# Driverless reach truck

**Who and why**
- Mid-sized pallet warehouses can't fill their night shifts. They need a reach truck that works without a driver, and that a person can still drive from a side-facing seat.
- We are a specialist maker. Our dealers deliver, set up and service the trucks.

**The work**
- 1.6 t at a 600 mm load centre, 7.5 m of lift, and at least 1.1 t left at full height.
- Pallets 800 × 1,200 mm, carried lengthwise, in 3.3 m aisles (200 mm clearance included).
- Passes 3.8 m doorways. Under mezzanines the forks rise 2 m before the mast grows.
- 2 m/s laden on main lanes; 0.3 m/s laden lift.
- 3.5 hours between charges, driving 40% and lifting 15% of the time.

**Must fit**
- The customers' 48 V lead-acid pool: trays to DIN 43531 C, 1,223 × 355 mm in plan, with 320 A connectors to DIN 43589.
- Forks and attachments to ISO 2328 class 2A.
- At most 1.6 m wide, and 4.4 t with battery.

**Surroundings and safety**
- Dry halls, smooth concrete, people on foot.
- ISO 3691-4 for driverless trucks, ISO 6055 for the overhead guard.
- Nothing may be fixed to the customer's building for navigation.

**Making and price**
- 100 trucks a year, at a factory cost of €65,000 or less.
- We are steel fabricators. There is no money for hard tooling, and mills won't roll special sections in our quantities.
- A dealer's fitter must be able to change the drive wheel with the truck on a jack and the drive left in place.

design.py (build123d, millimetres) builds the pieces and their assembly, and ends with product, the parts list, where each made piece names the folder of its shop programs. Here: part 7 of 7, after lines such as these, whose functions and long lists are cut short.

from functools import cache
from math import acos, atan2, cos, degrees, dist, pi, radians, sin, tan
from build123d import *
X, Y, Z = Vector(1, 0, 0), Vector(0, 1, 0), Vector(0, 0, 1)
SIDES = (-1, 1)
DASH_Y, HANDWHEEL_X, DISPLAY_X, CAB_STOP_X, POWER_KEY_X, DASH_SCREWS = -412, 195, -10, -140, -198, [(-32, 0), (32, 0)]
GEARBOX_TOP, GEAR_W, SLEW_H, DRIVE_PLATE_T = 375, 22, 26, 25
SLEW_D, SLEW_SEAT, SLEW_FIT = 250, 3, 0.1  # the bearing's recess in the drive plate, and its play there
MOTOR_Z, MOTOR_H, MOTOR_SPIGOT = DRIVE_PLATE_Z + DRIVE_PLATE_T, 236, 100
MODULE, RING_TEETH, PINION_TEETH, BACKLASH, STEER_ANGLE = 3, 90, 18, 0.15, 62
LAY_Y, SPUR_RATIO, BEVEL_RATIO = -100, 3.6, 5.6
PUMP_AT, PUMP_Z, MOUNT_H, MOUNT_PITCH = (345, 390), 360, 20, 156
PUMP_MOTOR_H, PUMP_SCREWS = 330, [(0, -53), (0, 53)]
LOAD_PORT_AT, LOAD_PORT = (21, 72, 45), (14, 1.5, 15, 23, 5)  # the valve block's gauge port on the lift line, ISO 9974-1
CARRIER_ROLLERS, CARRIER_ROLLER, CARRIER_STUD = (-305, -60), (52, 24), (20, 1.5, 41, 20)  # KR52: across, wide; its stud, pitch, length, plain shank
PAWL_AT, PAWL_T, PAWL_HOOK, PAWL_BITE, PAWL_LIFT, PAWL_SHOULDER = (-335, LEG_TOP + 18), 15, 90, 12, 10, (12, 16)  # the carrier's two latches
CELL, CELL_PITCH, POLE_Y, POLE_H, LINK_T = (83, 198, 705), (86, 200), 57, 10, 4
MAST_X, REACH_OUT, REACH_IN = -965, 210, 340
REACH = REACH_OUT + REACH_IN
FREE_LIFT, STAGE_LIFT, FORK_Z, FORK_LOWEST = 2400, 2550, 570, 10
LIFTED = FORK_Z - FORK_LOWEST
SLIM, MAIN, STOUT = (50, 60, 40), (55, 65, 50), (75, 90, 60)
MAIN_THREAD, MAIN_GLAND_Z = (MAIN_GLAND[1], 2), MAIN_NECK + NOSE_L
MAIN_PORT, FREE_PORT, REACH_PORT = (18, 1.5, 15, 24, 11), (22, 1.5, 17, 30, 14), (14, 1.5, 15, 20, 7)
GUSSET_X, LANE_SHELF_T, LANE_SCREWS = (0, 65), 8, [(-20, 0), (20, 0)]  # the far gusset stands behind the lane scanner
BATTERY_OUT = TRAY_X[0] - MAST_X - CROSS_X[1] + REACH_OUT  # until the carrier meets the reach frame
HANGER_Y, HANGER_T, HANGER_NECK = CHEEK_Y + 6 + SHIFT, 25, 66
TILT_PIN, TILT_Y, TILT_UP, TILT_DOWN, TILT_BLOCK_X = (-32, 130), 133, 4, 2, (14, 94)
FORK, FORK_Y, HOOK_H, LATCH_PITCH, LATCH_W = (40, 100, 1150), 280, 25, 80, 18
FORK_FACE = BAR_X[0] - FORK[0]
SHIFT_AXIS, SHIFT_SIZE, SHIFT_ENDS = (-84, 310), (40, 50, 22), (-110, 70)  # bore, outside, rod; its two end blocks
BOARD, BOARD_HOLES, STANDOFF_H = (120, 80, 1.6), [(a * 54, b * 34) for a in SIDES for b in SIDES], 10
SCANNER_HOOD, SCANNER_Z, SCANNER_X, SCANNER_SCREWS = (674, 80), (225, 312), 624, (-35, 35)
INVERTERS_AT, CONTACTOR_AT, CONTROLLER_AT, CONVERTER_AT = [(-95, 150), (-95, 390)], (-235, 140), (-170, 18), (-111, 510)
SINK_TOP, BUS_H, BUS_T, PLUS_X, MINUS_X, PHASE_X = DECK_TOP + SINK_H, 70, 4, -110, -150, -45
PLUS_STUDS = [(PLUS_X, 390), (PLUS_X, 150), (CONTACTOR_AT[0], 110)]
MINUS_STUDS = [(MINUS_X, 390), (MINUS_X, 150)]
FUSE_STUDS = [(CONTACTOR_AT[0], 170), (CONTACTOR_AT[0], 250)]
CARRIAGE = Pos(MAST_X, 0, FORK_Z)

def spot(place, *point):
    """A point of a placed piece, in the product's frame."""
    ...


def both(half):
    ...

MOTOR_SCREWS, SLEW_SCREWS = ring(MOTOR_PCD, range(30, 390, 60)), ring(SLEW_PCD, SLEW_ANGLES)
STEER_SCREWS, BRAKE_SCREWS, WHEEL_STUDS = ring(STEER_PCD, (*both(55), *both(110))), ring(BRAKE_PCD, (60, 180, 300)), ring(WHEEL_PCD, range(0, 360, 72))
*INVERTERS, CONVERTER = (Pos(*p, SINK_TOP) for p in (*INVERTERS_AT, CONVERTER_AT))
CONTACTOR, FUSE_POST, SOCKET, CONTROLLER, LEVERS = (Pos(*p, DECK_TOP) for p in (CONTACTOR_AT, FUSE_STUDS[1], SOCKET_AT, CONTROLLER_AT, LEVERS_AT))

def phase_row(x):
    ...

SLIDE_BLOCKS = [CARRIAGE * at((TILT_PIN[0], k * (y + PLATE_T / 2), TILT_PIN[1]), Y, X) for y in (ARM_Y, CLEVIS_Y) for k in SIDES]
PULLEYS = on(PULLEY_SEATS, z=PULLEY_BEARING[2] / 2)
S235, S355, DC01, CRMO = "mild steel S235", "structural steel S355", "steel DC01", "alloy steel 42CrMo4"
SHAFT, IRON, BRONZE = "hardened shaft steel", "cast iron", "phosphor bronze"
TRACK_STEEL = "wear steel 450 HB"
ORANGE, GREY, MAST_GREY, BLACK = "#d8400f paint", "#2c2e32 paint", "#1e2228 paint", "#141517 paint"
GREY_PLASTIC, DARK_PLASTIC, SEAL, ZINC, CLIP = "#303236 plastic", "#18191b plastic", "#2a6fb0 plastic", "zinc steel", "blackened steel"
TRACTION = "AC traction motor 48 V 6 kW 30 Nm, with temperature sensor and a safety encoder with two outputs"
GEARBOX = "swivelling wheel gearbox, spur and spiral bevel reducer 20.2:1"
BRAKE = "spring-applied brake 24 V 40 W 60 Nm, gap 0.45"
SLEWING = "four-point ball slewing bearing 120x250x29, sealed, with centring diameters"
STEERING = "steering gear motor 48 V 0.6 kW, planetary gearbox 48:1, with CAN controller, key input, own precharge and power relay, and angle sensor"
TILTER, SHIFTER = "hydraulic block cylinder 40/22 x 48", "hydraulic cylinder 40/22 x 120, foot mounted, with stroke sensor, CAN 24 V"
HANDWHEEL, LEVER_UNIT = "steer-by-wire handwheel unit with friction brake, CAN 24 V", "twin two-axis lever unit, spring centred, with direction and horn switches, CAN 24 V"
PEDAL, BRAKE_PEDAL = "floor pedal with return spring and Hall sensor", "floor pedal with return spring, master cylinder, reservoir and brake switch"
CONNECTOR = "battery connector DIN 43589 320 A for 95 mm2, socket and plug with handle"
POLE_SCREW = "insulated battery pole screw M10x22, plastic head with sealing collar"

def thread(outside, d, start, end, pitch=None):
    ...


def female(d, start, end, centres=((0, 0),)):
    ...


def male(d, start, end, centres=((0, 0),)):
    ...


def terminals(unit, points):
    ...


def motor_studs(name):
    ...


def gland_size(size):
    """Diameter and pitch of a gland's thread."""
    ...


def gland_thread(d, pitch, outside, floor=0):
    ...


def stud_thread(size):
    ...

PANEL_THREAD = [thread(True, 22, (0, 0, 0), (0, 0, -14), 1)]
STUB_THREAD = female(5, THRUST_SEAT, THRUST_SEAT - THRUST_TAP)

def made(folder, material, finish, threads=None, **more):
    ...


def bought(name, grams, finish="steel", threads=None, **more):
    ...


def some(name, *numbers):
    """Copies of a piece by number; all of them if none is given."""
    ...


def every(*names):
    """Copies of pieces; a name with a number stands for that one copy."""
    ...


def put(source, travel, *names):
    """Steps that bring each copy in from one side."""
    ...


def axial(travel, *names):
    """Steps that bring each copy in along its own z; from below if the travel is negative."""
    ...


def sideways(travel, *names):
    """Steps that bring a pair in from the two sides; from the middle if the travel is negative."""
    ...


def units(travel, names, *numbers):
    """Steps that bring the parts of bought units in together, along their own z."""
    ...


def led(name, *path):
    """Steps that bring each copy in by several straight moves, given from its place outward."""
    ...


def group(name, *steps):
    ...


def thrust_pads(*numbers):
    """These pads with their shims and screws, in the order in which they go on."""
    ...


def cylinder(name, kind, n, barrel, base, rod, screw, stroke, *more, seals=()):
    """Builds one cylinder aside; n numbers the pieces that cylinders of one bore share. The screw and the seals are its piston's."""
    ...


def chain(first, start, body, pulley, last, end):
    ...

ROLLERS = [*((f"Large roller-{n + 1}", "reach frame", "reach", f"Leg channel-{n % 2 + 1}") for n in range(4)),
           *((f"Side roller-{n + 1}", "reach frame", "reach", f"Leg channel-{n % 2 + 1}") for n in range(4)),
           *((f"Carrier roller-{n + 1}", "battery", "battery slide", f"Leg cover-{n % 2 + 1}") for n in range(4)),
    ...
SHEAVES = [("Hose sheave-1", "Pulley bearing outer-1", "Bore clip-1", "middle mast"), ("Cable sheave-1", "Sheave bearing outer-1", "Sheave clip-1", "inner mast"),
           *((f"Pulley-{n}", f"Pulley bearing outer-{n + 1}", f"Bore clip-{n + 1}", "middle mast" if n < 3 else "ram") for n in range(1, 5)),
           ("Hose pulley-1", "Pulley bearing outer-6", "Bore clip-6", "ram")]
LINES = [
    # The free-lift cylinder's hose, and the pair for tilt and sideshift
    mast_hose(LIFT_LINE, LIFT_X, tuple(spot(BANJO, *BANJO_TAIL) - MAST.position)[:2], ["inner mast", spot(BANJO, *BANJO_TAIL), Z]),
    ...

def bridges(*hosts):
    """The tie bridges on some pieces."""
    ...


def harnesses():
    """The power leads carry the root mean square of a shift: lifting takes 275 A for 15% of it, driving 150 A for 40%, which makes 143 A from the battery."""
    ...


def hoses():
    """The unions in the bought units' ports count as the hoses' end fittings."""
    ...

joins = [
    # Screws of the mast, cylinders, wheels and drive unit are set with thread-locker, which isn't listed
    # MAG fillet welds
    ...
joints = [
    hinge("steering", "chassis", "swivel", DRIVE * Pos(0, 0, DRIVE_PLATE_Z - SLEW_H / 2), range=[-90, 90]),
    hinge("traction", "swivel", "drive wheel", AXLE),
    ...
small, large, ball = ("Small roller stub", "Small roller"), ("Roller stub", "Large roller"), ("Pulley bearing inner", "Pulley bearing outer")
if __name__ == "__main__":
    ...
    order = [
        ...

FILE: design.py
        *group("pump unit", put(Z, 50, "Pump motor"), put(-Z, 60, "Gear pump"), axial(160, "Pump screw")),
        *axial(1100, "Rubber mount"), *put(Z, 900, "@pump unit"), *axial(1100, "Mount nut"),
        *led("Valve block-1", (30, 0, 0), (0, 0, 400)), *led("Valve screw", (95, 0, 0), (0, 0, 900)), *axial(80, "Load sensor"), *put(-X, 150, "Manifold-1", *some("Manifold screw", 1, 2), "Reach encoder", *some("Sensor screw", 1, 2)),
        # Battery
        *axial(60, "Lock switch", "Lock switch screw"),
        *group("carrier", put(-Z, 50, "Carrier plate", "Carrier runner", "Carrier guide"), sideways(50, "Carrier cheek"), put(-Z, 80, "Battery latch"),
               *(led(f"Latch screw-{n}", (0, 40 * k, 0), (0, 0, -80)) for n, k in enumerate(SIDES, 1)),
               *([{"put": [f"Carrier stud-{n}", f"Carrier roller-{n}"], "path": [(0, -45 * k, 0), (0, 0, -80)]}] for n, k in enumerate(SIDES * 2, 1))),
        *group("battery", put(Z, 50, "Tray floor"), put(-X, 50, "Tray side-1"), put(X, 50, "Tray side-2"), sideways(50, "Tray end"), axial(20, "Tray ring"), axial(800, "Cell"), axial(100, "Cell link", "End connector", "Pole screw", "End pole screw")),
        *led("@carrier", (0, 0, PAWL_BITE + 2), (-BATTERY_OUT, 0, 0), (0, 0, 400)), *led("@battery", (-BATTERY_OUT, 0, 0), (0, 0, 900)), *put(-X, 60, "Battery lock"), *axial(50, "Lock screw", "Draw pin"),
        # Reach frame
        *cylinder("reach cylinder", "Slim", 1, "Reach barrel-1", "Reach base", "Reach rod", "Piston screw-1", REACH, put(Z, 50, "Port elbow", "Reach union"), seals=("Slim piston seal", "Piston ring-1")),
        *put(-X, 1800, "@reach cylinder"), *led("Reach pin-1", (0, -82, 0), (0, 0, 400)), *led("Pin clip-1", (0, 10, 0), (0, 0, 400)),
        *group("reach frame", put(X, 100, "Frame cross plate", "Frame floor"), put(Z, 100, "Rod lug"), sideways(150, "Frame upright", "Frame gusset", "Frame side", "Draw eye"),
               put(-Z, 50, "Lane shelf"), axial(30, *bridges("Frame")), put(Z, 100, "Side roller block"), units(60, ("Side roller stud", "Side roller"), 1, 2, 3, 4), axial(40, "Side roller nut"),
               units(60, large, 1, 2, 3, 4), axial(60, "Junction box-1", *some("Sensor screw", 3, 4)), put(-X, 100, "Lane scanner"), axial(30, "Lane scanner screw")),
        *put(-X, 1100, "@reach frame"), *axial(82, "Reach pin-2"), *led("Pin clip-2", (0, 10, 0), (40, 0, 0), (0, 0, 600)), *sideways(-100, "Reach stop"), *axial(80, "Stop screw"),
        # Mast
        *group("middle mast", put(X, 50, "Middle tie", "Middle top tie"), put(-X, 100, "Middle rear flange", "Middle web", "Middle front flange"), units(60, large, 5, 6), units(60, small, 3, 4),
               axial(30, *thrust_pads(3, 4), "Wide shim pack", "Wide thrust pad", *some("Thrust pad screw", 11, 12))),
        *group("inner mast", put(X, 50, "Inner foot tie"), put(-X, 150, "Inner rear flange", "Inner web", "Inner front flange", "Inner shelf", "Pedestal"),
               put(X, 150, "Inner top tie", "Yoke"), units(60, small, 5, 6), axial(30, *thrust_pads(5, 6))),
        *(step for n in (1, 2) for step in cylinder(f"main cylinder {n}", "Main", n, f"Main barrel-{n}", f"Main base-{n}", f"Main rod-{n}", f"Main piston screw-{n}", STAGE_LIFT,
                                                    axial(20, f"Bleed ring-{n}", f"Bleed screw-{n}"))),
        *cylinder("free-lift cylinder", "Free", 1, "Free barrel-1", "Free base", "Free rod", "Piston screw-2", FREE_LIFT / 2, axial(20, "Breather"), seals=("Free piston seal", "Piston ring-2")),
        *(step for n, wheel in enumerate(every("Hose sheave", "Pulley", "Hose pulley"), 1) for step in group(f"pulley {n}", axial(50, wheel), units(60, ball, n), axial(40, f"Bore clip-{n}"))),
        *group("crown", put(-Z, 50, "Crown", "Head plate", "Crown band", "Crown tab"), put(-X, 60, "Chain keeper"), axial(60, *some("Pulley pin", 1, 2, 3)), put(-X, 80, "@pulley 1", "@pulley 2", "@pulley 3", *some("Pulley clip", 1, 2, 3))),
        *group("crosshead", put(Z, 50, "Crosshead"), put(-Y, 80, "Pulley pin-4", "@pulley 4", "Pulley clip-4"), put(Y, 120, "Twin pin", "@pulley 5", "Pulley spacer", "@pulley 6", "Pulley clip-5")),
        *group("tilt frame", put(X, 50, "Tilt beam", "Tilt arm", "Clevis lug"), put(-X, 60, "Shift plate", "Slide pad"), axial(40, "Pad screw", "Grease nipple", "Tilt sensor", "Tilt sensor screw"),
               *(put(Y * k, 30, f"Slide block-{n}") for n, k in enumerate((-1, 1, 1, -1), 1)),
               [{"put": every("Shift cylinder", "Shift rod"), "from": -X, "travel": 60}], axial(60, "Shift screw")),

        *group("fork frame", put(X, 50, "Upper fork bar", "Hanger"), put(-X, 50, "Lower fork bar", *bridges("Upper fork bar")), axial(60, "Pallet camera", *some("Sensor screw", 9, 10))),
        *group("carriage", put(Z, 50, "Chain beam"), sideways(60, "Carriage cheek"), put(Z, 200, "Carriage plate", "Sensor arm"), axial(30, *bridges("Carriage", "Sensor arm")), units(60, small, 7, 8, 9, 10),
               axial(30, *thrust_pads(7, 8, 9, 10)),
               [{"put": [f"Tilt cylinder-{n}", f"Tilt rod-{n}"], "from": -Z, "travel": 120} for n in (1, 2)], axial(95, "Tilt screw"),
               axial(110, *some("Chain anchor", 7, 8), *some("Anchor nut", 7, 8), *some("Lock nut", 7, 8), "Selector valve", "Selector screw", "Slack switch", "Slack switch screw"),
               axial(60, "Carriage box-1", "Height sensor", *some("Sensor screw", 5, 6, 7, 8), "Cable grip"),
               put(-X, 200, "@tilt frame"), axial(80, "Pivot bush", "Tilt pin"), axial(-15, *some("Pin clip", 3, 4)), put(-X, 200, "@fork frame"), axial(650, "Guide bar"),
               axial(60, *some("End washer", 3, 4), *some("End screw", 3, 4), "Shift bolt"), put(Z, 40, "Keeper", "Keeper screw")),
        *group("mast", put(X, 50, "Foot bar"), sideways(100, "Outer rail", "Trunnion"), put(X, 300, "Cylinder shelf", "Anchor plate", "Mast tie", "Top tie"), put(Z, 60, "Lifting eye"), put(Y, 60, "Camera arm", *bridges("Outer rail")),
               units(80, small, 1, 2), axial(30, *thrust_pads(1, 2)), put(-Z, 3400, "@middle mast", "@inner mast"), led("Chain lug", (0, 0, 80), (300, 0, 0)), put(X, 200, "Hose clamp"), axial(100, "Lug bolt", "Clamp screw"),
               axial(110, *some("Chain anchor", 1, 2)), axial(75, *some("Anchor nut", 1, 2), *some("Lock nut", 1, 2)),
               put(Z, 3100, "@main cylinder 1", "@main cylinder 2", "@carriage", "@free-lift cylinder"), axial(-30, "Base clip"), axial(40, "Pedestal screw", "Burst valve", "Banjo valve"),
               axial(110, *some("Chain anchor", 3, 4, 5, 6)), axial(75, *some("Anchor nut", 3, 4, 5, 6), *some("Lock nut", 3, 4, 5, 6)),
               put(-X, 250, "@crosshead"), axial(150, "Crosshead bolt", "Chain guard", "Chain guard screw"), put(Z, 200, "Carriage stop"), axial(80, "Carriage stop screw"),
               put(Z, 300, "@crown"), axial(80, "Crown screw", "Rod bolt"), put(Z, 120, "Sheave bracket"), axial(50, "Bracket screw", "Sheave spacer"),
               group("sheave", axial(30, "Cable sheave"), units(30, ("Sheave bearing inner", "Sheave bearing outer"), 1), axial(30, "Sheave clip")), put(-Y, 50, "@sheave", "Sheave screw"),
               *(group(f"block {n}", axial(50, f"Mast block-{n}", f"Mast bush-{n}")) + put(Y * k, 60, f"@block {n}") for n, k in zip((1, 2), SIDES))),
        *led("@mast", (0, 0, 20), (-600, 0, 0)), *axial(130, *some("Block screw")),
        *(step for copy in every("Foot bolt", "Manifold-2", *some("Manifold screw", 3, 4)) for step in led(copy, (150, 0, 0), (0, 0, 1200))),
        *led("Cable reel", (0, -1, 0), (0, 0, 300), (0, -250, 0)), *put(-Y, 250, "Height target"), *axial(250, "Reel screw", "Mast camera", "Camera screw"),
        # Forks
        *sideways(250, "Fork"), *axial(35, "Fork latch"),
        *group("backrest", put(Z, 50, "Backrest rail-1", "Backrest slat", "Backrest rail-2"), sideways(50, "Backrest side")), *put(-X, 300, "@backrest"), *axial(60, "Backrest bolt"),
        # Electrics
        *put(Z, 200, "Heat sink", "Sink screw", "Inverter", "Contactor", "Fuse post", "Truck controller", "Kit converter", "Fan tray"), *units(200, ("Battery socket", "Battery plug"), 1),
        {"put": every("Lever base", "Lever"), "from": Z, "travel": 200}, *axial(200, "Deck screw"),
        *put(Z, 200, "Plus bar", "Minus bar", "Main fuse"), *axial(200, "Bus screw", "Minus screw"), *axial(800, "Phase nut"),
        *group("scanner", put(Z, 50, "Safety scanner", "Scanner roof", "Scanner screw")), *put(Z, 250, "@scanner"), *axial(30, "Hood screw"),
        *sideways(80, "Leg scanner"), *axial(120, "Leg scanner screw"),
        # Cab
        *axial(50, "Floor spacer"), *led("Floor plate-1", (0, 0, 285), (0, 140, 0), (800, 0, 0)), *axial(60, "Floor screw", "Sill screw"),
        *units(130, ("Pedal base", "Treadle"), 1), *units(130, ("Master cylinder", "Brake treadle"), 1), *units(130, ("Pedal base", "Treadle"), 2), *axial(60, "Pedal screw"),
        *led("Floor mat-1", (0, 0, 285), (0, 140, 0), (800, 0, 0)), *led("Cab liner", (70, 0, 0), (0, 0, 720)), *axial(60, "Liner screw"),
        *led("Seat plate-1", (0, 0, 20), (0, -30, 0), (0, 0, 600), (0, -100, 0)), *axial(700, *some("Seat plate screw")), *led("Motor cover", (0, 0, 150), (0, -14, 0), (0, 0, 550)), *led("Seat", (0, 0, 500), (0, -120, 0)),
        *(step for n, y in enumerate((-120, 130) * 2, 1) for step in led(f"Seat screw-{n}", (0, 0, 30), (0, y, 0), (0, 0, 750))),
        *group("console", put(Z, 50, "Console"), units(60, ("Steering sensor", "Handwheel"), 1), axial(40, "Display", "Dash screw"), axial(60, "Stop collar-2", "Stop button-2", "Power key", *some("Panel nut", 6, 7))),
        *put(Z, 270, "@console", "Armrest", "Top cover"), *axial(20, "Cover washer", "Cover screw"),
        # Automation kit
        *group("roof housing", put(Y, 50, "Roof housing", "Housing far end"), put(-Y, 1250, "Mounting plate", "Housing near end"), put(Z, 50, "Housing top", "Housing hanger"), put(X, 50, "Housing stay"),
               axial(30, "Clinch nut", *bridges("Mounting plate", "Roof housing", "Housing stay")),
               group("lacing bar", put(Y, 30, "Lacing bar", *bridges("Lacing bar"))), led("@lacing bar", (0, 30, 0), (-200, 0, 0)), axial(30, "Lacing screw"),
               axial(250, "Computer", "Safety controller", "Radio", "Kit screw", "Standoff", "Interface board", "Board screw"),
               axial(60, "Status lamp", "Key switch", *some("Stop collar", 1, 3), *some("Stop button", 1, 3), "Aerial", "Stub aerial", *some("Panel nut", 1, 2, 3, 4, 5, 8), "Loom grommet", "Roof grommet")),
        *led("@roof housing", (0, 0, -160), (0, -1300, 0)), *(step for n, k in enumerate((1, 1, -1, -1), 1) for step in led(f"Housing bolt-{n}", (0, 250 * k, 0), (0, 0, -200), (700, 0, 0))),
        *axial(200, "Work lamp", "Roof camera", "Beacon", "Spot lamp"), *axial(200, "Roof screw"),
        *put(-X, 60, "Housing lid"), *axial(30, "Lid screw"),
    ]

    product = {
        "name": "Autonomous reach truck",
        "yearly": 100,
        "pieces": {
            "Leg channel": made("leg_channel", S355, GREY),
            "Leg cover": made("leg_cover", S235, GREY),
            "Rub rail": made("rub_rail", S235, GREY),
            "Wheel cheek": made("wheel_cheek", S355, GREY),
            "Wheel hood": made("wheel_hood", S235, GREY),
            "Toe bar": made("toe_bar", S235, GREY),
            "Guard pad": made("guard_pad", S235, GREY),
            "Wheel guard": made("wheel_guard", S235, GREY),
            "Guard screw": {"bought": "ISO7380 M8x25"},
            "Guard plug": {"bought": "ISO7380 M6x6"},
            "Stub axle": made("stub_axle", S355, "steel"),
            "Drum brake": bought("hydraulic drum brake 200 x 30", 2400, "zinc steel"),
            "Drum screw": {"bought": "ISO4762 M8x14"},
            "Load wheel": bought("load wheel 285 x 100, polyurethane on iron, with brake drum", 19000, "#2b2b2b plastic"),
            "Wheel bearing inner": bought("ball bearing 6209-2RS 45x85x19", 130),
            "Wheel bearing outer": bought("ball bearing 6209-2RS 45x85x19", 290),
            "Wheel spacer": made("wheel_spacer", S235, "steel"),
            "End washer": made("end_washer", S235, ZINC),
            "End screw": {"bought": "ISO10642 M10x30"},
            "Reach stop": made("reach_stop", S235, ZINC),
            "Stop screw": {"bought": "ISO4762 M10x40"},
            "Base plate": made("base_plate", S235, GREY),
            "Bump stop": made("bump_stop", S235, ZINC),
            "Bump screw": {"bought": "ISO4762 M12x40"},
            "Bulkhead": made("bulkhead", S235, GREY),
            "Bumper": made("bumper", S235, GREY),
            "Shell": made("shell", S235, ORANGE, inside=BLACK),
            "Hip guard": made("hip_guard", S235, BLACK),
            "Hip lug": made("hip_lug", S235, GREY),
            "Hip screw": {"bought": "ISO7380 M6x12", "finish": ZINC},
            "Post": made("post", S355, GREY),
            "Near panel": made("near_panel", S235, GREY),
            "Far panel": made("far_panel", S235, GREY),
            "Deck": made("deck", S235, GREY),
            "Knee panel": made("knee_panel", S235, BLACK),
            "Cover tab": made("cover_tab", S235, GREY),
            "Tab nut": {"bought": "CLINCH M5"},
            "Roof band": made("roof_band", S355, GREY),
            "Roof side": made("roof_side", S355, GREY),
            "Roof front": made("roof_front", S355, GREY),
            "Roof grille": made("roof_grille", S355, GREY),
            "Drive web": made("drive_web", S235, GREY),
            "Base lug": made("base_lug", S355, GREY),
            "Tank shelf": made("tank_shelf", S235, GREY),
            "Pump bracket": made("pump_bracket", S235, GREY),
            "Floor pillar": made("floor_pillar", S235, GREY),
            "Seat ledge": made("seat_ledge", S235, GREY),
            "Floor spacer": made("floor_spacer", S235, ZINC),
            "Floor plate": made("floor_plate", S235, GREY),
            "Floor screw": {"bought": "ISO10642 M8x20"},
            "Sill screw": {"bought": "ISO10642 M8x35"},
            "Floor mat": made("floor_mat", "rubber NBR", "#3a3a38 rubber"),
            "Cab liner": made("cab_liner", DC01, BLACK),
            "Liner screw": {"bought": "ISO7380 M6x12", "finish": CLIP},
            "Seat pillar": made("seat_pillar", S235, GREY),
            "Seat plate": made("seat_plate", S235, BLACK),
            "Seat plate screw": {"bought": "ISO10642 M8x25"},
            "Motor cover": made("motor_cover", "ABS", DARK_PLASTIC),
            "Seat": bought("forklift suspension seat with bellows, 120 mm stroke, ride height and weight adjustable", 21000, "#161617 plastic"),
            "Seat screw": {"bought": "ISO4017 M8x20"},
            "Console": made("console", "ABS", GREY_PLASTIC),
            "Armrest": made("armrest", "ABS", GREY_PLASTIC),
            "Top cover": made("top_cover", "ABS", GREY_PLASTIC),
            "Cover washer": bought("rubber washer 5.3 x 12 x 1", 0.1, "black rubber", material="rubber"),
            "Cover screw": {"bought": "ISO7380 M5x10", "finish": CLIP},
            "Steering sensor": bought(HANDWHEEL, 700, DARK_PLASTIC, female(5, 0, 11, DASH_SCREWS)),
            "Handwheel": bought(HANDWHEEL, 500, DARK_PLASTIC),
            "Display": bought("CAN display 24 V 3 W", 380, DARK_PLASTIC, female(5, 0, 11, DASH_SCREWS)),
            "Dash screw": {"bought": "ISO7380 M5x12"},
            "Lever base": bought(LEVER_UNIT, 450, DARK_PLASTIC),
            "Lever": bought(LEVER_UNIT, 40, DARK_PLASTIC),
            "Pedal base": bought(PEDAL, 450, DARK_PLASTIC),
            "Treadle": bought(PEDAL, 150, DARK_PLASTIC),
            "Master cylinder": bought(BRAKE_PEDAL, 1100, "aluminium"),
            "Brake treadle": bought(BRAKE_PEDAL, 250, DARK_PLASTIC),
            "Pedal screw": {"bought": "ISO4762 M5x10"},
            "Brake actuator": bought("spring-applied hydraulic brake actuator 60 bar, released by 24 V 24 W, with shuttle valve and reservoir", 4200, ZINC),
            "Actuator screw": {"bought": "ISO4762 M5x12"},
            "Horn": bought("disc horn 24 V 36 W, 105 dB", 280, BLACK),
            "Horn screw": {"bought": "ISO4762 M5x12"},
            "Drive plate": made("drive_plate", S355, GREY),
            "Gearbox": bought(GEARBOX, 27000, BLACK, female(10, GEARBOX_TOP, GEARBOX_TOP - 22, SLEW_SCREWS)),
            "Gearbox pinion": bought(GEARBOX, 400),
            "Gearbox layshaft": bought(GEARBOX, 2900),
            "Gearbox hub": bought(GEARBOX, 7000, "steel", male(14, 15, 52, WHEEL_STUDS)),
            "Drive wheel": bought("drive wheel 343 x 140, polyurethane on iron", 23000, "#8a5a34 plastic"),
            "Wheel nut": {"bought": "ISO4032 M14"},
            "Ring gear": made("ring_gear", CRMO, "steel"),
            "Slewing inner ring": bought(SLEWING, 2700),
            "Slewing outer ring": bought(SLEWING, 3900, "steel", female(10, SLEW_H + SLEW_SEAT, 3, MOTOR_SCREWS)),
            "Slewing screw": {"bought": "ISO4762 M10x50"},
            "Traction motor": bought(TRACTION, 29000, "aluminium", female(6, MOTOR_H, MOTOR_H - 16, BRAKE_SCREWS) + motor_studs("Traction")),
            "Traction rotor": bought(TRACTION, 12000),
            "Motor screw": {"bought": "ISO4762 M10x55"},
            "Parking brake": bought(BRAKE, 4200, ZINC),
            "Brake disc": bought(BRAKE, 250),
            "Brake screw": {"bought": "ISO4762 M6x55"},
            "Steering motor": bought(STEERING, 8500, "aluminium"),
            "Steering shaft": bought(STEERING, 500, "steel", female(8, GEARBOX_TOP - MOTOR_Z + 0.5, GEARBOX_TOP - MOTOR_Z + 22)),
            "Steering pinion": made("steering_pinion", CRMO, "steel"),
            "Pinion washer": bought("washer 8.4 x 30 x 2.5", 13, ZINC),
            "Pinion screw": {"bought": "ISO4762 M8x20"},
            "Steering screw": {"bought": "ISO4762 M8x30"},
            "Plate bolt": {"bought": "ISO4017 M14x50"},
            "Pump motor": bought("AC pump motor 48 V 11 kW S3 15%, with encoder and temperature sensor", 52000, "aluminium", female(8, 0, 20, PUMP_SCREWS) + motor_studs("Pump")),
            "Gear pump": bought("gear pump 18 cm3 210 bar", 4200, "aluminium"),
            "Pump screw": {"bought": "ISO4762 M8x30"},
            "Rubber mount": bought("vibration mount 30 x 20 with M8 studs", 45, DARK_PLASTIC, male(8, 0, -8) + male(8, MOUNT_H, MOUNT_H + 20)),
            "Mount nut": {"bought": "ISO4032 M8"},
            "Tank": made("tank", "HDPE", "#e6e2d4 plastic"),
            "Tank strap": made("tank_strap", S235, ZINC),
            "Strap screw": {"bought": "ISO4762 M6x12"},
            "Filter seal": bought("NBR tank grommet 50", 10, "black rubber", material="rubber NBR"),
            "Filler seal": bought("NBR tank grommet 36", 7, "black rubber", material="rubber NBR"),
            "Strainer seal": bought("NBR tank grommet 55", 11, "black rubber", material="rubber NBR"),
            "Return filter": bought("tank-top return filter 60 l/min with down pipe and diffuser, push-in", 1050, "aluminium"),
            "Filler cap": bought("filler breather with dipstick, push-in", 90, "#d02818 plastic"),
            "Suction strainer": bought("pleated suction strainer 60 l/min with hose tail 32, push-in", 320, ZINC),
            "Valve block": bought("proportional hydraulic valve block, lift, lower and two 4/3 sections, six 24 V coils, main relief 190 bar, lift relief 130 bar, load-holding and lowering valves", 11000, ZINC,
                                  [thread(False, LOAD_PORT[0], LOAD_PORT_AT, Vector(LOAD_PORT_AT) - Z * LOAD_PORT[2], LOAD_PORT[1])]),
            "Load sensor": bought("two-channel safety pressure transmitter 250 bar, 24 V, 4 to 20 mA, stud M14x1.5 with soft seal", 90, "steel", stud_thread(LOAD_PORT)),
            "Valve screw": {"bought": "ISO4762 M8x90"},
            "Manifold": bought("hydraulic bulkhead manifold, 3 lines", 2500, "aluminium"),
            "Manifold screw": {"bought": "ISO4762 M8x20"},
            "Carrier runner": made("carrier_runner", S235, GREY),
            "Carrier plate": made("carrier_plate", S355, GREY),
            "Carrier cheek": made("carrier_cheek", S235, GREY),
            "Carrier guide": made("carrier_guide", S235, GREY),
            "Carrier stud": bought("cam follower KR52 PP", 220, "steel", [thread(True, CARRIER_STUD[0], (0, 0, -CARRIER_STUD[3]), (0, 0, -CARRIER_STUD[2]), CARRIER_STUD[1])]),
            "Carrier roller": bought("cam follower KR52 PP", 240),
            "Park block": made("park_block", S235, GREY),
            "Draw pin": made("draw_pin", S355, ZINC),
            "Battery latch": made("battery_latch", S355, ZINC),
            "Latch screw": bought("shoulder screw ISO 7379 12x16, M10", 38, CLIP, male(10, -PAWL_SHOULDER[1], -PAWL_SHOULDER[1] - 16)),
            "Latch catch": made("latch_catch", S355, GREY),
            "Switch pad": made("switch_pad", S235, GREY),
            "Lock switch": bought("inductive block sensor 24 V, flush, range 6 mm", 35, DARK_PLASTIC),
            "Lock switch screw": {"bought": "ISO4762 M5x20"},
            "Battery lock": made("battery_lock", S235, GREY),
            "Lock screw": {"bought": "ISO7380 M10x30", "finish": CLIP},
            "Tray floor": made("tray_floor", S235, ORANGE),
            "Tray side": made("tray_side", S235, ORANGE),
            "Tray end": made("tray_end", S235, ORANGE),
            "Tray ring": made("tray_ring", S235, ORANGE),
            "Cell": bought("lead-acid traction cell 2 V 560 Ah, 4 PzS 560", 33000, "#77736e plastic", female(10, CELL[2] + POLE_H, CELL[2] - 14, [(0, y) for y in both(POLE_Y)])),
            "Cell link": bought("fully insulated cell connector 95 mm2", 135, DARK_PLASTIC),
            "Pole screw": bought(POLE_SCREW, 27, DARK_PLASTIC, male(10, 0, -22)),
            "Heat sink": made("heat_sink", "aluminium 6063-T6", "aluminium"),
            "Sink screw": {"bought": "ISO4762 M5x40"},
            "Fan tray": bought("fan tray with four 40 mm fans 24 V 16 W, 16 l/s at 130 Pa", 260, DARK_PLASTIC),
            "Inlet duct": made("inlet_duct", DC01, GREY),
            "Sink duct": made("sink_duct", DC01, GREY),
            "Inverter": bought("AC motor inverter 48 V 450 A, CAN, with encoder and hard-wired enable inputs, and a key input that feeds its logic and precharges its DC link through 50 ohms", 3800, DARK_PLASTIC, terminals(INVERTERS[0], [PLUS_STUDS[1], MINUS_STUDS[1]]) + male(8, BUS_H, BUS_H + 16, phase_row(PHASE_X - INVERTERS_AT[0][0]))),
            "Contactor": bought("main contactor 48 V 400 A, 24 V coil, with two 10 A fuses and one of 20 A, all ahead of its contacts", 1100, DARK_PLASTIC, terminals(CONTACTOR, [PLUS_STUDS[2], FUSE_STUDS[0]])),
            "Battery socket": bought(CONNECTOR, 520, DARK_PLASTIC),
            "Battery plug": bought(CONNECTOR, 560, DARK_PLASTIC),
            "Fuse post": bought("insulated terminal post M8", 180, "#8a2a1a plastic", terminals(FUSE_POST, FUSE_STUDS[1:])),
            "Main fuse": bought("bolt-in fuse 80 V 250 A", 70, "#e8e4d8 plastic"),
            "Plus bar": made("plus_bar", "copper", "copper"),
            "Minus bar": made("minus_bar", "copper", "copper"),
            "Bus screw": {"bought": "ISO4017 M8x16"},
            "Truck controller": bought("truck controller 48 V, CANopen Safety, 24 V 14 A supply; two stop-loop feeds cut off at 6 A; key, sensor, fan, horn and coil outputs each cut off at 2.5 A", 1300, "aluminium"),
            "Kit converter": bought("isolated DC/DC converter 48 V to 24 V 300 W, outputs fused 4, 3 and 3 A, with CAN gateway", 1500, "aluminium"),
            "Deck screw": {"bought": "ISO4762 M5x10"},
            "Frame cross plate": made("frame_cross_plate", S355, MAST_GREY),
            "Frame side": made("frame_side", S355, MAST_GREY),
            "Frame floor": made("frame_floor", S355, MAST_GREY),
            "Frame upright": made("frame_upright", S355, MAST_GREY),
            "Frame gusset": made("frame_gusset", S355, MAST_GREY),
            "Draw eye": made("draw_eye", S355, MAST_GREY),
            "Height target": made("height_target", S235, MAST_GREY),
            "Rod lug": made("rod_lug", S355, MAST_GREY),
            "Side roller block": made("side_roller_block", S355, MAST_GREY),
            "Side roller stud": bought("eccentric cam follower KRE32 PP", 50, "steel", [thread(True, 12, (0, 0, -11), (0, 0, -25), 1.5)]),
            "Side roller": bought("eccentric cam follower KRE32 PP", 60),
            "Side roller nut": {"bought": "ISO4035 M12x1.5"},
            "Roller stub": bought("mast roller 128, sealed, recessed for a thrust pad", 500, "steel", STUB_THREAD, material=S355),
            "Large roller": bought("mast roller 128, sealed, recessed for a thrust pad", 2000),
            "Mast block": made("mast_block", S355, MAST_GREY),
            "Mast bush": made("mast_bush", BRONZE, "bronze"),
            "Block screw": {"bought": "ISO4762 M12x110", "finish": CLIP},
            "Foot bolt": {"bought": "ISO4017 M20x50"},
            "Main barrel": made("main_barrel", S355, BLACK),
            "Main base": made("main_base", S355, BLACK),
            "Base clip": bought("circlip DIN 471 36 x 1.75", 5, CLIP),
            "Burst valve": bought("hose-burst valve 12L, stud M18x1.5 with soft seal", 110, ZINC, stud_thread(MAIN_PORT)),
            "Main rod": made("main_rod", SHAFT, "chrome"),
            "Main collar": made("main_collar", S355, BLACK, gland_thread(*MAIN_THREAD, False, MAIN_GLAND_Z)),
            "Main gland": made("main_gland", IRON, "blackened steel", gland_thread(*MAIN_THREAD, True)),
            "Main gland ring": {"bought": "ORING 56x2.5"},
            "Main back-up ring": bought("back-up ring 56x60x1.4 PTFE, scarf-cut", 1.1, "white plastic", material="PTFE", flexible=True),
            "Main rod seal": bought("rod seal 50x58x6 PU", 5, SEAL, material="TPU"),
            "Main wiper": bought("wiper seal 50x58x4 PU", 3.5, SEAL, material="TPU"),
            "Main piston": made("main_piston", IRON, "steel"),
            "Main piston screw": {"bought": "ISO4762 M16x90"},
            "Bleed ring": bought("copper sealing washer DIN 7603 A 5x9x1", 0.4, "copper", material="copper"),
            "Bleed screw": {"bought": "ISO4762 M5x6"},
            "Reach barrel": made("reach_barrel", S355, BLACK),
            "Reach base": made("reach_base", S355, BLACK),
            "Reach union": bought("straight union 8L, stud M14x1.5 with soft seal", 45, ZINC, stud_thread(REACH_PORT)),
            "Port elbow": bought("weld-on hydraulic elbow 8L", 70, BLACK, material=S235),
            "Reach rod": made("reach_rod", SHAFT, "chrome"),
            "Reach pin": made("reach_pin", CRMO, ZINC),
            "Pin clip": bought("circlip DIN 471 20 x 1.2", 2, CLIP),
            "Slim collar": made("slim_collar", S355, BLACK, gland_thread(*gland_size(SLIM), False)),
            "Slim gland": made("slim_gland", IRON, "blackened steel", gland_thread(*gland_size(SLIM), True)),
            "Slim gland ring": {"bought": "ORING 46x2.5"},
            "Slim back-up ring": bought("back-up ring 46x50x1.4 PTFE, scarf-cut", 1, "white plastic", material="PTFE", flexible=True),
            "Slim rod seal": bought("rod seal 40x48x6 PU", 4, SEAL, material="TPU"),
            "Slim wiper": bought("wiper seal 40x48x4 PU", 3, SEAL, material="TPU"),
            "Slim piston": made("slim_piston", IRON, "steel"),
            "Slim piston seal": bought("piston seal 50x42x8 PU", 5, SEAL, material="TPU"),
            "Free barrel": made("free_barrel", S355, BLACK),
            "Free base": made("free_base", S355, BLACK),
            "Banjo valve": bought("banjo hose-burst valve 15L, stud M22x1.5 with soft seal", 420, ZINC, stud_thread(FREE_PORT)),
            "Free collar": made("free_collar", S355, BLACK, gland_thread(*gland_size(STOUT), False)),
            "Free gland": made("free_gland", IRON, "blackened steel", gland_thread(*gland_size(STOUT), True)),
            "Free gland ring": {"bought": "ORING 71x2.5"},
            "Free back-up ring": bought("back-up ring 71x75x1.4 PTFE, scarf-cut", 1.4, "white plastic", material="PTFE", flexible=True),
            "Free rod seal": bought("rod seal 60x68x6 PU", 6, SEAL, material="TPU"),
            "Free wiper": bought("wiper seal 60x68x4 PU", 4, SEAL, material="TPU"),
            "Free piston": made("free_piston", IRON, "steel"),
            "Free piston seal": bought("piston seal 75x67x8 PU", 8, SEAL, material="TPU"),
            "Free rod": made("free_rod", SHAFT, "chrome"),
            "Piston screw": {"bought": "ISO4762 M16x50"},
            "Piston ring": {"bought": "ORING 18x2.5"},
            "Breather": bought("sintered breather plug M5", 2, "brass", male(5, 0, -5)),
            "Pedestal screw": {"bought": "ISO7380 M8x16"},
            "Crosshead": made("crosshead", S355, MAST_GREY),
            "Crosshead bolt": {"bought": "ISO4017 M16x100"},
            "Chain guard": made("chain_guard", S235, MAST_GREY),
            "Chain guard screw": {"bought": "ISO4762 M6x12"},
            "Outer rail": made("outer_rail", S355, MAST_GREY),
            "Trunnion": made("trunnion", S355, "steel"),
            "Foot bar": made("foot_bar", S355, MAST_GREY),
            "Cylinder shelf": made("cylinder_shelf", S355, MAST_GREY),
            "Mast tie": made("mast_tie", S235, MAST_GREY),
            "Camera arm": made("camera_arm", S235, MAST_GREY),
            "Anchor plate": made("anchor_plate", S355, MAST_GREY),
            "Top tie": made("top_tie", S235, MAST_GREY),
            "Lifting eye": made("lifting_eye", S235, MAST_GREY),
            "Middle web": made("middle_web", S355, MAST_GREY),
            "Middle front flange": made("middle_front_flange", TRACK_STEEL, MAST_GREY),
            "Middle rear flange": made("middle_rear_flange", TRACK_STEEL, MAST_GREY),
            "Middle tie": made("middle_tie", S355, MAST_GREY),
            "Middle top tie": made("middle_top_tie", S355, MAST_GREY),
            "Crown": made("crown", S355, MAST_GREY),
            "Crown band": made("crown_band", S235, MAST_GREY),
            "Crown tab": made("crown_tab", S235, MAST_GREY),
            "Head plate": made("head_plate", S355, MAST_GREY),
            "Chain keeper": made("chain_keeper", S235, MAST_GREY),
            "Crown screw": {"bought": "ISO4762 M10x50", "finish": CLIP},  # class 12.9
            "Rod bolt": {"bought": "ISO4017 M16x60", "finish": CLIP},
            "Inner web": made("inner_web", S355, MAST_GREY),
            "Inner front flange": made("inner_front_flange", TRACK_STEEL, MAST_GREY),
            "Inner rear flange": made("inner_rear_flange", TRACK_STEEL, MAST_GREY),
            "Inner foot tie": made("inner_foot_tie", S355, MAST_GREY),
            "Inner top tie": made("inner_top_tie", S355, MAST_GREY),
            "Carriage stop": made("carriage_stop", S235, MAST_GREY),
            "Carriage stop screw": {"bought": "ISO4762 M10x60"},
            "Inner shelf": made("inner_shelf", S355, MAST_GREY),
            "Pedestal": made("pedestal", S355, MAST_GREY),
            "Yoke": made("yoke", S355, MAST_GREY),
            "Small roller stub": bought("mast roller 80, sealed, recessed for a thrust pad", 500, "steel", STUB_THREAD, material=S355),
            "Small roller": bought("mast roller 80, sealed, recessed for a thrust pad", 600),
            "Shim pack": bought("shim rings DIN 988 22x32, 0.1 to 1 thick, picked at assembly", 8),
            "Thrust pad": made("thrust_pad", BRONZE, "bronze"),
            "Wide shim pack": bought("shim rings DIN 988 40x50, 0.1 to 1 thick, picked at assembly", 14),
            "Wide thrust pad": made("wide_thrust_pad", BRONZE, "bronze"),
            "Thrust pad screw": {"bought": "ISO10642 M5x16"},
            "Pulley pin": made("pulley_pin", S355, "steel"),
            "Twin pin": made("twin_pin", S355, "steel"),
            "Pulley spacer": made("pulley_spacer", S235, ZINC),
            "Pulley bearing inner": bought("double-row ball bearing 3306-2RS 30x72x30.2", 150),
            "Pulley bearing outer": bought("double-row ball bearing 3306-2RS 30x72x30.2", 380),
            "Hose sheave": made("hose_sheave", "acetal (POM)", DARK_PLASTIC),
            "Hose pulley": made("hose_pulley", "acetal (POM)", DARK_PLASTIC),
            "Pulley": made("pulley", CRMO, "blackened steel"),
            "Pulley clip": bought("circlip DIN 471 30 x 1.5", 3, CLIP),
            "Bore clip": bought("circlip DIN 472 72 x 2.5", 18, CLIP),
            "Chain lug": made("chain_lug", S355, ZINC),
            "Lug bolt": {"bought": "ISO10642 M12x30"},
            "Hose clamp": bought("hose clamp 10 + 10 + 19, two shells", 70, DARK_PLASTIC),
            "Clamp screw": {"bought": "ISO4762 M6x55"},
            "Chain anchor": bought("leaf chain anchor bolt M16 for BL634", 330, ZINC, male(16, -20, -94)),
            "Anchor nut": {"bought": "ISO4032 M16"},
            "Lock nut": {"bought": "ISO4032 M16"},
            "Sheave bracket": made("sheave_bracket", S235, MAST_GREY),
            "Bracket screw": {"bought": "ISO7380 M8x25", "finish": CLIP},
            "Sheave spacer": made("sheave_spacer", S235, ZINC),
            "Sheave bearing inner": {"bought": "BEARING 6200"},
            "Sheave bearing outer": {"bought": "BEARING 6200"},
            "Cable sheave": made("cable_sheave", "acetal (POM)", DARK_PLASTIC),
            "Sheave clip": bought("circlip DIN 472 30 x 1.2", 2, CLIP),
            "Sheave screw": {"bought": "ISO4762 M10x30"},
            "Carriage cheek": made("carriage_cheek", S355, MAST_GREY),
            "Carriage plate": made("carriage_plate", S355, MAST_GREY),
            "Chain beam": made("chain_beam", S355, MAST_GREY),
            "Sensor arm": made("sensor_arm", S235, MAST_GREY),
            "Tilt cylinder": bought(TILTER, 2900, BLACK),
            "Tilt rod": bought(TILTER, 480, "chrome"),
            "Tilt screw": {"bought": "ISO4762 M10x90"},
            "Tilt pin": made("tilt_pin", CRMO, ZINC),
            "Tilt arm": made("tilt_arm", S355, MAST_GREY),
            "Tilt beam": made("tilt_beam", S355, MAST_GREY),
            "Clevis lug": made("clevis_lug", S355, MAST_GREY),
            "Slide block": made("slide_block", BRONZE, "bronze"),
            "Grease nipple": bought("grease nipple DIN 71412 A M6", 3, ZINC, male(6, 0, -5)),
            "Shift plate": made("shift_plate", S355, MAST_GREY),
            "Pivot bush": made("pivot_bush", BRONZE, "bronze"),
            "Slide pad": made("slide_pad", "acetal (POM)", "#e8e4d8 plastic"),
            "Pad screw": {"bought": "ISO10642 M5x16"},
            "Shift cylinder": bought(SHIFTER, 2500, BLACK),
            "Shift screw": {"bought": "ISO4762 M8x22"},
            "Shift rod": bought(SHIFTER, 980, "chrome", [thread(False, 12, (SHIFT_AXIS[0], HANGER_Y, SHIFT_AXIS[1]), (SHIFT_AXIS[0], HANGER_Y - 26, SHIFT_AXIS[1]))]),
            "Shift bolt": {"bought": "ISO4017 M12x45"},
            "Upper fork bar": made("upper_fork_bar", S355, MAST_GREY),
            "Lower fork bar": made("lower_fork_bar", S355, MAST_GREY),
            "Hanger": made("hanger", S355, MAST_GREY),
            "Guide bar": made("guide_bar", SHAFT, "chrome"),
            "Keeper": made("keeper", S355, ZINC),
            "Keeper screw": {"bought": "ISO4017 M8x25"},
            "Fork": bought("forged fork arm ISO 2328 class 2A 40x100x1150", 47000, MAST_GREY, material=CRMO),
            "Fork latch": bought("fork latch pin, class 2", 60, ZINC),
            "Backrest side": made("backrest_side", S235, MAST_GREY),
            "Backrest rail": made("backrest_rail", S235, MAST_GREY),
            "Backrest slat": made("backrest_slat", S235, MAST_GREY),
            "Backrest bolt": {"bought": "ISO4017 M12x30"},
            "Selector valve": bought("hydraulic 6/2 selector valve, 24 V coil", 1300, ZINC),
            "Selector screw": {"bought": "ISO4762 M5x12"},
            "Slack switch": bought("limit switch with sprung roller lever, 2 positive-opening contacts, 24 V", 220, DARK_PLASTIC),
            "Slack switch screw": {"bought": "ISO4762 M5x12"},
            "Roof housing": made("roof_housing", DC01, BLACK),
            "Housing near end": made("housing_near_end", DC01, BLACK),
            "Housing far end": made("housing_far_end", DC01, BLACK),
            "Lacing bar": made("lacing_bar", S235, BLACK),
            "Lacing screw": {"bought": "ISO7380 M6x10"},
            "Mounting plate": made("mounting_plate", S235, BLACK),
            "Housing top": made("housing_top", DC01, BLACK),
            "Housing hanger": made("housing_hanger", S235, BLACK),
            "Housing stay": made("housing_stay", S235, BLACK),
            "Housing bolt": {"bought": "ISO4017 M10x20", "finish": CLIP},
            "Housing lid": made("housing_lid", DC01, BLACK),
            "Clinch nut": {"bought": "CLINCH M4"},
            "Lid screw": {"bought": "ISO7380 M4x8", "finish": CLIP},
            "Computer": bought("fanless vehicle computer 24 V 60 W, CAN", 3600, "aluminium"),
            "Safety controller": bought("two-channel safety controller 24 V 5 W, with speed monitor, CANopen Safety and two force-guided relays of 8 A", 600, "#e6c010 plastic"),
            "Radio": bought("Wi-Fi client, PoE 24 V 5 W", 200, "aluminium"),
            "Kit screw": {"bought": "ISO4762 M5x10"},
            "Standoff": bought("hexagon spacer M3 x 10, male-female", 2, "brass", male(3, 0, -6) + female(3, STANDOFF_H, 3)),
            "Interface board": made("interface_board", "FR4", "green plastic"),
            "Board screw": {"bought": "ISO4762 M3x6"},
            "Status lamp": bought("green LED dome lamp 24 V 2 W", 60, "#19e070 plastic", PANEL_THREAD),
            "Key switch": bought("key switch 22 mm, automatic / manual, changeover and signal contact, 24 V", 70, "chrome", PANEL_THREAD),
            "Power key": bought("key switch 22 mm, on / off, 48 V", 70, "chrome", PANEL_THREAD),
            "Stop collar": bought("yellow legend disc 60 for a stop button", 3, "#e6c010 plastic"),
            "Stop button": bought("emergency stop button 22 mm, 2 NC, 24 V", 80, "#c81e14 plastic", PANEL_THREAD),
            "Aerial": bought("Wi-Fi whip aerial, through-hole mount", 70, DARK_PLASTIC, PANEL_THREAD),
            "Stub aerial": bought("Wi-Fi stub aerial, through-hole mount", 45, DARK_PLASTIC, PANEL_THREAD),
            "Panel nut": bought("panel nut M22x1", 4, DARK_PLASTIC, [thread(False, 22, (0, 0, 0), (0, 0, 6), 1)]),
            "Loom grommet": bought("tapered sleeve grommet 44 x 24", 45, "black rubber", material="rubber"),
            "Roof grommet": bought("grommet 30 x 22", 5, "black rubber", material="rubber"),
            "Work lamp": bought("white LED work lamp 24 V 18 W", 800, "#f4f6fa plastic"),
            "Roof camera": bought("stereo navigation camera, PoE 24 V 5 W", 350, DARK_PLASTIC),
            "Beacon": bought("LED beacon with sounder 24 V 6 W", 300, "#3c424c plastic"),
            "Spot lamp": bought("blue LED spot lamp 24 V 6 W on its arm", 400, DARK_PLASTIC),
            "Roof screw": {"bought": "ISO4762 M5x20"},
            "Scanner hood": made("scanner_hood", S235, BLACK),
            "Scanner roof": made("scanner_roof", S235, BLACK),
            "Hood screw": {"bought": "ISO7380 M5x8", "finish": CLIP},
            "Guard rail": made("guard_rail", S235, GREY),
            "Safety scanner": bought("safety laser scanner 24 V 7 W, 270 degrees", 1200, DARK_PLASTIC, female(5, 0, -10, [(0, y) for y in SCANNER_SCREWS])),
            "Scanner screw": {"bought": "ISO7380 M5x12"},
            "Scanner shelf": made("scanner_shelf", S235, GREY),
            "Leg scanner": bought("compact safety laser scanner 24 V 4 W, 275 degrees", 670, "#e6c010 plastic"),
            "Leg scanner screw": {"bought": "ISO4762 M5x12"},
            "Lane shelf": made("lane_shelf", S235, MAST_GREY),
            "Lane scanner": bought("miniature safety laser scanner 24 V 4 W, 270 degrees", 250, DARK_PLASTIC, female(5, 0, 10, LANE_SCREWS)),
            "Lane scanner screw": {"bought": "ISO7380 M5x16"},
            "Tilt sensor": bought("inclinometer, CAN 24 V 1 W", 90, DARK_PLASTIC),
            "Tilt sensor screw": {"bought": "ISO4762 M5x12"},
            "Reach encoder": bought("draw-wire encoder 1 m, CAN 24 V", 300, "aluminium"),
            "Junction box": bought("CAN junction box with three M12 sockets, 24 V", 180, DARK_PLASTIC),
            "Carriage box": bought("CAN junction box with six M12 sockets, one a valve output and one a switch input, 24 V", 230, DARK_PLASTIC),
            "Height sensor": bought("laser distance sensor 10 m, CAN 24 V 3 W", 300, "#d8dcc0 plastic"),
            "Pallet camera": bought("3D pallet camera, CAN 24 V 8 W", 250, DARK_PLASTIC),
            "Sensor screw": {"bought": "ISO4762 M5x12"},
            "Mast camera": bought("stereo obstacle camera, CAN 24 V 6 W", 600, DARK_PLASTIC),
            "Camera screw": {"bought": "ISO4762 M5x12"},
            "Cable reel": bought("spring cable reel 12 m, 5 slip rings 24 V 4 A", 6500, MAST_GREY),
            "Reel screw": {"bought": "ISO4762 M8x20"},
            "Cable grip": bought("cable grip M16 with M12 socket", 60, DARK_PLASTIC, male(16, 0, -10)),
            "Tie bridge": bought("weld-on cable-tie bridge", 4, GREY, material=S235),
            "End connector": bought("fully insulated battery end connector for 95 mm2", 70, DARK_PLASTIC),
            "End pole screw": bought(POLE_SCREW, 27, DARK_PLASTIC, male(10, 0, -22)),
            "Phase nut": {"bought": "ISO4032 M8"},
            "Minus screw": {"bought": "ISO4762 M4x6"},
        },
        "bodies": {
            "chassis": ["Base plate-1"],
            "load wheel 1": every("Load wheel-1", *some("Wheel bearing outer", 1, 3)),
            "load wheel 2": every("Load wheel-2", *some("Wheel bearing outer", 2, 4)),
            "forks": every("Shift rod", "Shift bolt", "Upper fork bar", "Lower fork bar", "Hanger", "Guide bar", "Keeper", "Keeper screw", "Fork", "Fork latch",
                "Backrest side", "Backrest rail", "Backrest slat", "Backrest bolt", "Pallet camera", *some("End washer", 3, 4), *some("End screw", 3, 4),
                *some("Sensor screw", 9, 10), *bridges("Upper fork bar")),
            "handwheel": every("Handwheel"),
            "lever 1": every("Lever-1"),
            "lever 2": every("Lever-2"),
            "pedal 1": every("Treadle-1"),
            "pedal 2": every("Treadle-2"),
            "pedal 3": every("Brake treadle"),
            "swivel": every("Gearbox", "Ring gear", "Slewing inner ring", "Slewing screw"),
            "rotor": every("Gearbox pinion", "Traction rotor", "Brake disc"),
            "layshaft": every("Gearbox layshaft"),
            "drive wheel": every("Gearbox hub", "Drive wheel", "Wheel nut"),
            "pinion": every("Steering shaft", "Steering pinion", "Pinion washer", "Pinion screw"),

            "reach frame": every("Manifold-2", "Frame cross plate", "Frame side", "Frame floor", "Frame upright", "Frame gusset", "Rod lug", "Side roller block",
                "Draw eye", "Height target", "Burst valve", "Lifting eye", "Lane shelf", "Lane scanner", "Lane scanner screw",
                "Side roller stud", "Side roller nut", "Mast block", "Mast bush", "Block screw", "Foot bolt", "Main barrel", "Main base", "Base clip", "Reach rod",
                "Reach pin-2", "Pin clip-2", "Slim piston", "Slim piston seal", "Piston screw-1", "Piston ring-1", "Outer rail", "Trunnion", "Foot bar",
                "Cylinder shelf", "Mast tie", "Camera arm", "Anchor plate", "Top tie", "Junction box-1", "Mast camera", "Camera screw", "Cable reel", "Reel screw",
                *some("Manifold screw", 3, 4), *some("Roller stub", 1, 2, 3, 4), "Main collar", "Main gland", "Main gland ring", "Main back-up ring", *thrust_pads(1, 2),
                "Main rod seal", "Main wiper", "Bleed ring", "Bleed screw", *some("Small roller stub", 1, 2), *some("Chain anchor", 1, 2),
                *some("Anchor nut", 1, 2), *some("Lock nut", 1, 2), *some("Sensor screw", 3, 4), *bridges("Frame", "Outer rail")),
            "middle mast": every("Main rod", "Middle web", "Middle front flange", "Middle rear flange", "Middle tie", "Middle top tie", "Crown", "Crown band", "Crown tab", "Head plate", "Chain keeper", "Crown screw",
                "Rod bolt", *some("Roller stub", 5, 6), "Main piston", "Main piston screw",
                *some("Small roller stub", 3, 4), *some("Pulley pin", 1, 2, 3), *some("Pulley bearing inner", 1, 2, 3),
                *some("Pulley clip", 1, 2, 3), *thrust_pads(3, 4), "Wide shim pack", "Wide thrust pad", *some("Thrust pad screw", 11, 12)),
            "tilt rod 1": every("Pin clip-3", "Tilt rod-1", "Tilt pin-1"),
            "tilt rod 2": every("Pin clip-4", "Tilt rod-2", "Tilt pin-2"),
            "inner mast": every("Free barrel", "Free base", "Free collar", "Free gland", "Free gland ring", "Free back-up ring", "Free rod seal", "Free wiper", "Breather", "Banjo valve", "Pedestal screw",
                "Inner web", "Inner front flange", "Inner rear flange", "Inner foot tie", "Inner top tie", "Carriage stop", "Carriage stop screw", "Inner shelf", "Pedestal", "Yoke", "Chain lug", "Lug bolt",
                "Hose clamp", "Clamp screw", "Sheave bracket", "Bracket screw", "Sheave spacer", "Sheave bearing inner", "Sheave screw", *some("Small roller stub", 5, 6),
                *some("Chain anchor", 3, 4, 5, 6), *some("Anchor nut", 3, 4, 5, 6), *some("Lock nut", 3, 4, 5, 6), *thrust_pads(5, 6)),
            "ram": every("Free piston", "Free piston seal", "Free rod", "Piston screw-2", "Piston ring-2", "Crosshead", "Crosshead bolt", "Chain guard", "Chain guard screw", "Pulley pin-4", "Twin pin",
                "Pulley spacer", *some("Pulley bearing inner", 4, 5, 6), *some("Pulley clip", 4, 5)),
            "carriage": every("Carriage cheek", "Carriage plate", "Chain beam", "Sensor arm", "Tilt cylinder", "Tilt screw", "Selector valve", "Selector screw", "Slack switch", "Slack switch screw",
                "Carriage box-1", "Height sensor", "Cable grip", *some("Small roller stub", 7, 8, 9, 10), *some("Chain anchor", 7, 8), *some("Anchor nut", 7, 8),
                *some("Lock nut", 7, 8), *some("Sensor screw", 5, 6, 7, 8), *bridges("Carriage", "Sensor arm"), *thrust_pads(7, 8, 9, 10)),
            "tilt frame": every("Tilt arm", "Tilt beam", "Shift plate", "Pivot bush", "Slide pad", "Pad screw", "Shift cylinder", "Shift screw", "Clevis lug", "Grease nipple",
                "Tilt sensor", "Tilt sensor screw"),
            "battery": every("Carrier plate", "Carrier runner", "Carrier cheek", "Carrier guide", "Carrier stud", "Latch screw", "Battery lock", "Lock screw", "Tray floor", "Tray side", "Tray end",
                "Tray ring", "Cell", "Cell link", "End connector", "Pole screw", "End pole screw"),
            **{copy.lower().replace("-", " "): [copy] for copy in every("Slide block", "Draw pin", "Battery latch")},
            **{copy.lower(): [copy] for copy, _, _, _ in ROLLERS},
            **{copy.lower(): [copy, bearing, clip] for copy, bearing, clip, _ in SHEAVES},
        },
        "joins": joins,
        "joints": joints,
        "stops": [{"joint": "battery slide", "at": 0, "between": ["Carrier runner-1", "Bulkhead-1"]},
                  *({"joint": f"battery latch {n}", "at": 0, "between": [f"Battery latch-{n}", f"Latch catch-{n}"]} for n in (1, 2)),
                  {"joint": "battery slide", "at": BATTERY_OUT, "between": ["Carrier plate-1", "Frame cross plate-1"]}],
        "couples": [
            {"follows": "layshaft", "drive": "traction", "ratio": BEVEL_RATIO, "between": ["Gearbox layshaft-1", "Gearbox hub-1"], "unit": True},
            {"follows": "traction rotor", "drive": "layshaft", "ratio": -SPUR_RATIO, "between": ["Gearbox pinion-1", "Gearbox layshaft-1"], "unit": True},
            {"follows": "steering pinion", "drive": "steering", "ratio": -RING_TEETH / PINION_TEETH, "between": ["Steering pinion-1", "Ring gear-1"]},
            {"follows": "inner lift", "drive": "main lift", "ratio": 1, "cable": True},
            {"follows": "carriage lift", "drive": "free lift", "ratio": 2, "cable": True},
            *({"follows": copy.lower(), "drive": joint, "between": [copy, rail], "friction": True} for copy, _, joint, rail in ROLLERS),
        ],
        "loops": [{"between": [f"slide block {n + 1}", f"tilt rod {n % 2 + 1}"], "at": pin.position, "axis": Y} for n, pin in enumerate(SLIDE_BLOCKS)],
        "rolls": {"along": -X, "wheels": [["traction", "Drive wheel-1"], ["load wheel 1", "Load wheel-1"], ["load wheel 2", "Load wheel-2"]], "driven_by": "traction"},
        # The lift cylinders are rated at 120 bar and peak at their own relief valve's 130, at which they lift 1870 kg to full height and 2650 in free lift: less than tips the truck.
        # The others are rated at 140 bar and peak at the main relief valve's 190: tilt on the full piston face, which carries the load, reach and sideshift on the rod side.
        "drives": [
            {"joint": "steering", "by": ["Steering motor-1", "Steering shaft-1"], "rated": 400, "peak": 700, "speed": 75},
            {"joint": "traction", "by": ["Traction motor-1", "Traction rotor-1"], "rated": 575, "peak": 1300, "speed": 835, "brake": True, "with": "steering"},
            {"joint": "reach", "by": ["Reach barrel-1", "Slim piston-1"], "rated": 9900, "peak": 13400, "speed": 200, "brake": True},
            {"joint": "main lift", "by": ["Main base-1", "Main piston-1"], "rated": 47100, "peak": 51000, "speed": 180, "brake": True},
            {"joint": "free lift", "by": ["Free base-1", "Free piston-1"], "rated": 53000, "peak": 57400, "speed": 180, "brake": True},
            {"joint": "tilt", "by": ["Tilt cylinder-1", "Tilt rod-1"], "rated": 16000, "peak": 21700, "speed": 2, "brake": True},
            {"joint": "sideshift", "by": ["Shift cylinder-1", "Shift rod-1"], "rated": 12200, "peak": 16600, "speed": 50, "brake": True},
        ],
        "tools": [{"on": "Fork-1", "at": spot(CARRIAGE, FORK_FACE - 600, 0, FORK[0]), "payload_kg": 1600}],
        "carries": [{"on": some("Fork"), "newtons": 15700}],
        # Supply rails
        #   48 V, 250 A fuse: 24 cells, battery leads, 320 A connector (pulled by hand to isolate or charge), supply leads, fuse, contactor, bus bars, the two inverters
        #   48 V, 20 A fuse ahead of the contactor: steering motor, 15 A rated and 25 A for seconds (steering leads). It steers through every stop, and is keyed off only at standstill
        #   48 V, two 10 A fuses ahead of the contactor: truck controller, which the power key wakes; kit converter (deck loom)
        #   48 V key supply from the truck controller: the inverters' logic and precharge, 1 A each for 3 s. The contactor closes once both DC links are within 3 V of the battery
        #   24 V 14 A and 5 V from the truck controller: stop loop 1 (contactor 0.6 A, three valve coils at once 3.6 A) and stop loop 2 (parking brake 1.7 A, brake actuator 1 A,
        #     enables 0.3 A), each cut off at 6 A; fans 0.7 A, horn 1.5 A, controls 0.8 A, mast 2 A and pedals, each cut off at 2.5 A
        #   24 V, isolated, from the kit converter: computer 4 A, safety controller with its scanners 3 A, interface board 3 A (roof loom)
        # Drivers and inputs
        #   Traction and pump motors: inverters 1 and 2, by their leads and encoder leads. Inverters' key supply and CAN, and fans: truck controller, deck loom
        #   Steering motor (own controller), parking brake, six valve coils, load sensor: truck controller, motor bay loom
        #   Levers, display, handwheel, pedals, brake switch, brake actuator, horn, power key, battery lock switches, reach encoder, mast junction box: truck controller, cab loom
        #   Mast camera: its lead. Height, tilt and stroke sensors, slack switch, pallet camera, selector valve: reel lead, reel, carriage feed, carriage box, their leads
        #   Lamps and beacon: interface board, roof and panel wires. Roof camera and radio: computer
        # Safety chain
        #   The safety controller reads the console's stop button and, in series, those on the two sides, on two pulsed channels each, the mode key, four scanners and the encoder's second output (panel wires, scanner cable),
        #     and steering angle, load, height, slack switch and battery locks (CAN)
        #   Its relay 1 carries the current of the contactor's and valves' coils, relay 2 that of the parking brake, the brake actuator and the inverters' enable: a stop brakes all three wheels
        #   It picks the scanners' fields by speed and direction. Without a driver the forks travel 250 up, clear of the lane scanner's view, and forks first it allows 0.3 m/s, to ISO 3691-4
        #   Lift and reach out stop above the capacity at 600 mm: 1600 kg up to 4850, 1380 at 7000, 1300 at 7500. Lowering stops on a slack chain, or below the empty carriage's pressure
        #   The brake pedal cuts traction and starts motor braking. With a battery latch up the truck doesn't travel, and the reach only creeps, by its lever
        "harnesses": harnesses() + hoses(),
        "cables": [
            *LINES,
            *(chain("reach frame", n, "middle mast", PULLEYS[n + 1], "inner mast", n + 2) for n in (0, 1)),
            *(chain("inner mast", n + 4, "ram", PULLEYS[n + 3], "carriage", n + 6) for n in (0, 1)),
        ],
        "order": order,
        "show": [
            {"move": {"reach": REACH_OUT, "sideshift": 40, "traction": -120}, "seconds": 1.5},
            {"move": {"free lift": 150, "tilt": TILT_UP}, "seconds": 2},
            {"move": {"reach": -REACH_IN, "sideshift": -30, "traction": 240}, "seconds": 2.8},
            {"move": {"free lift": (FREE_LIFT - LIFTED) / 2, "steering": 90, "handwheel": 540}, "seconds": 2},
            {"move": {"main lift": STAGE_LIFT / 2, "steering": 0, "handwheel": 0, "tilt": 0}, "seconds": 3},
        ],
        "spec": {"grams": 3927000, "volts": 48,
                 "loads": [{"in": barrel, "bar": 190} for barrel in ("Main barrel-1", "Free barrel-1", "Reach barrel-1")]},
    }
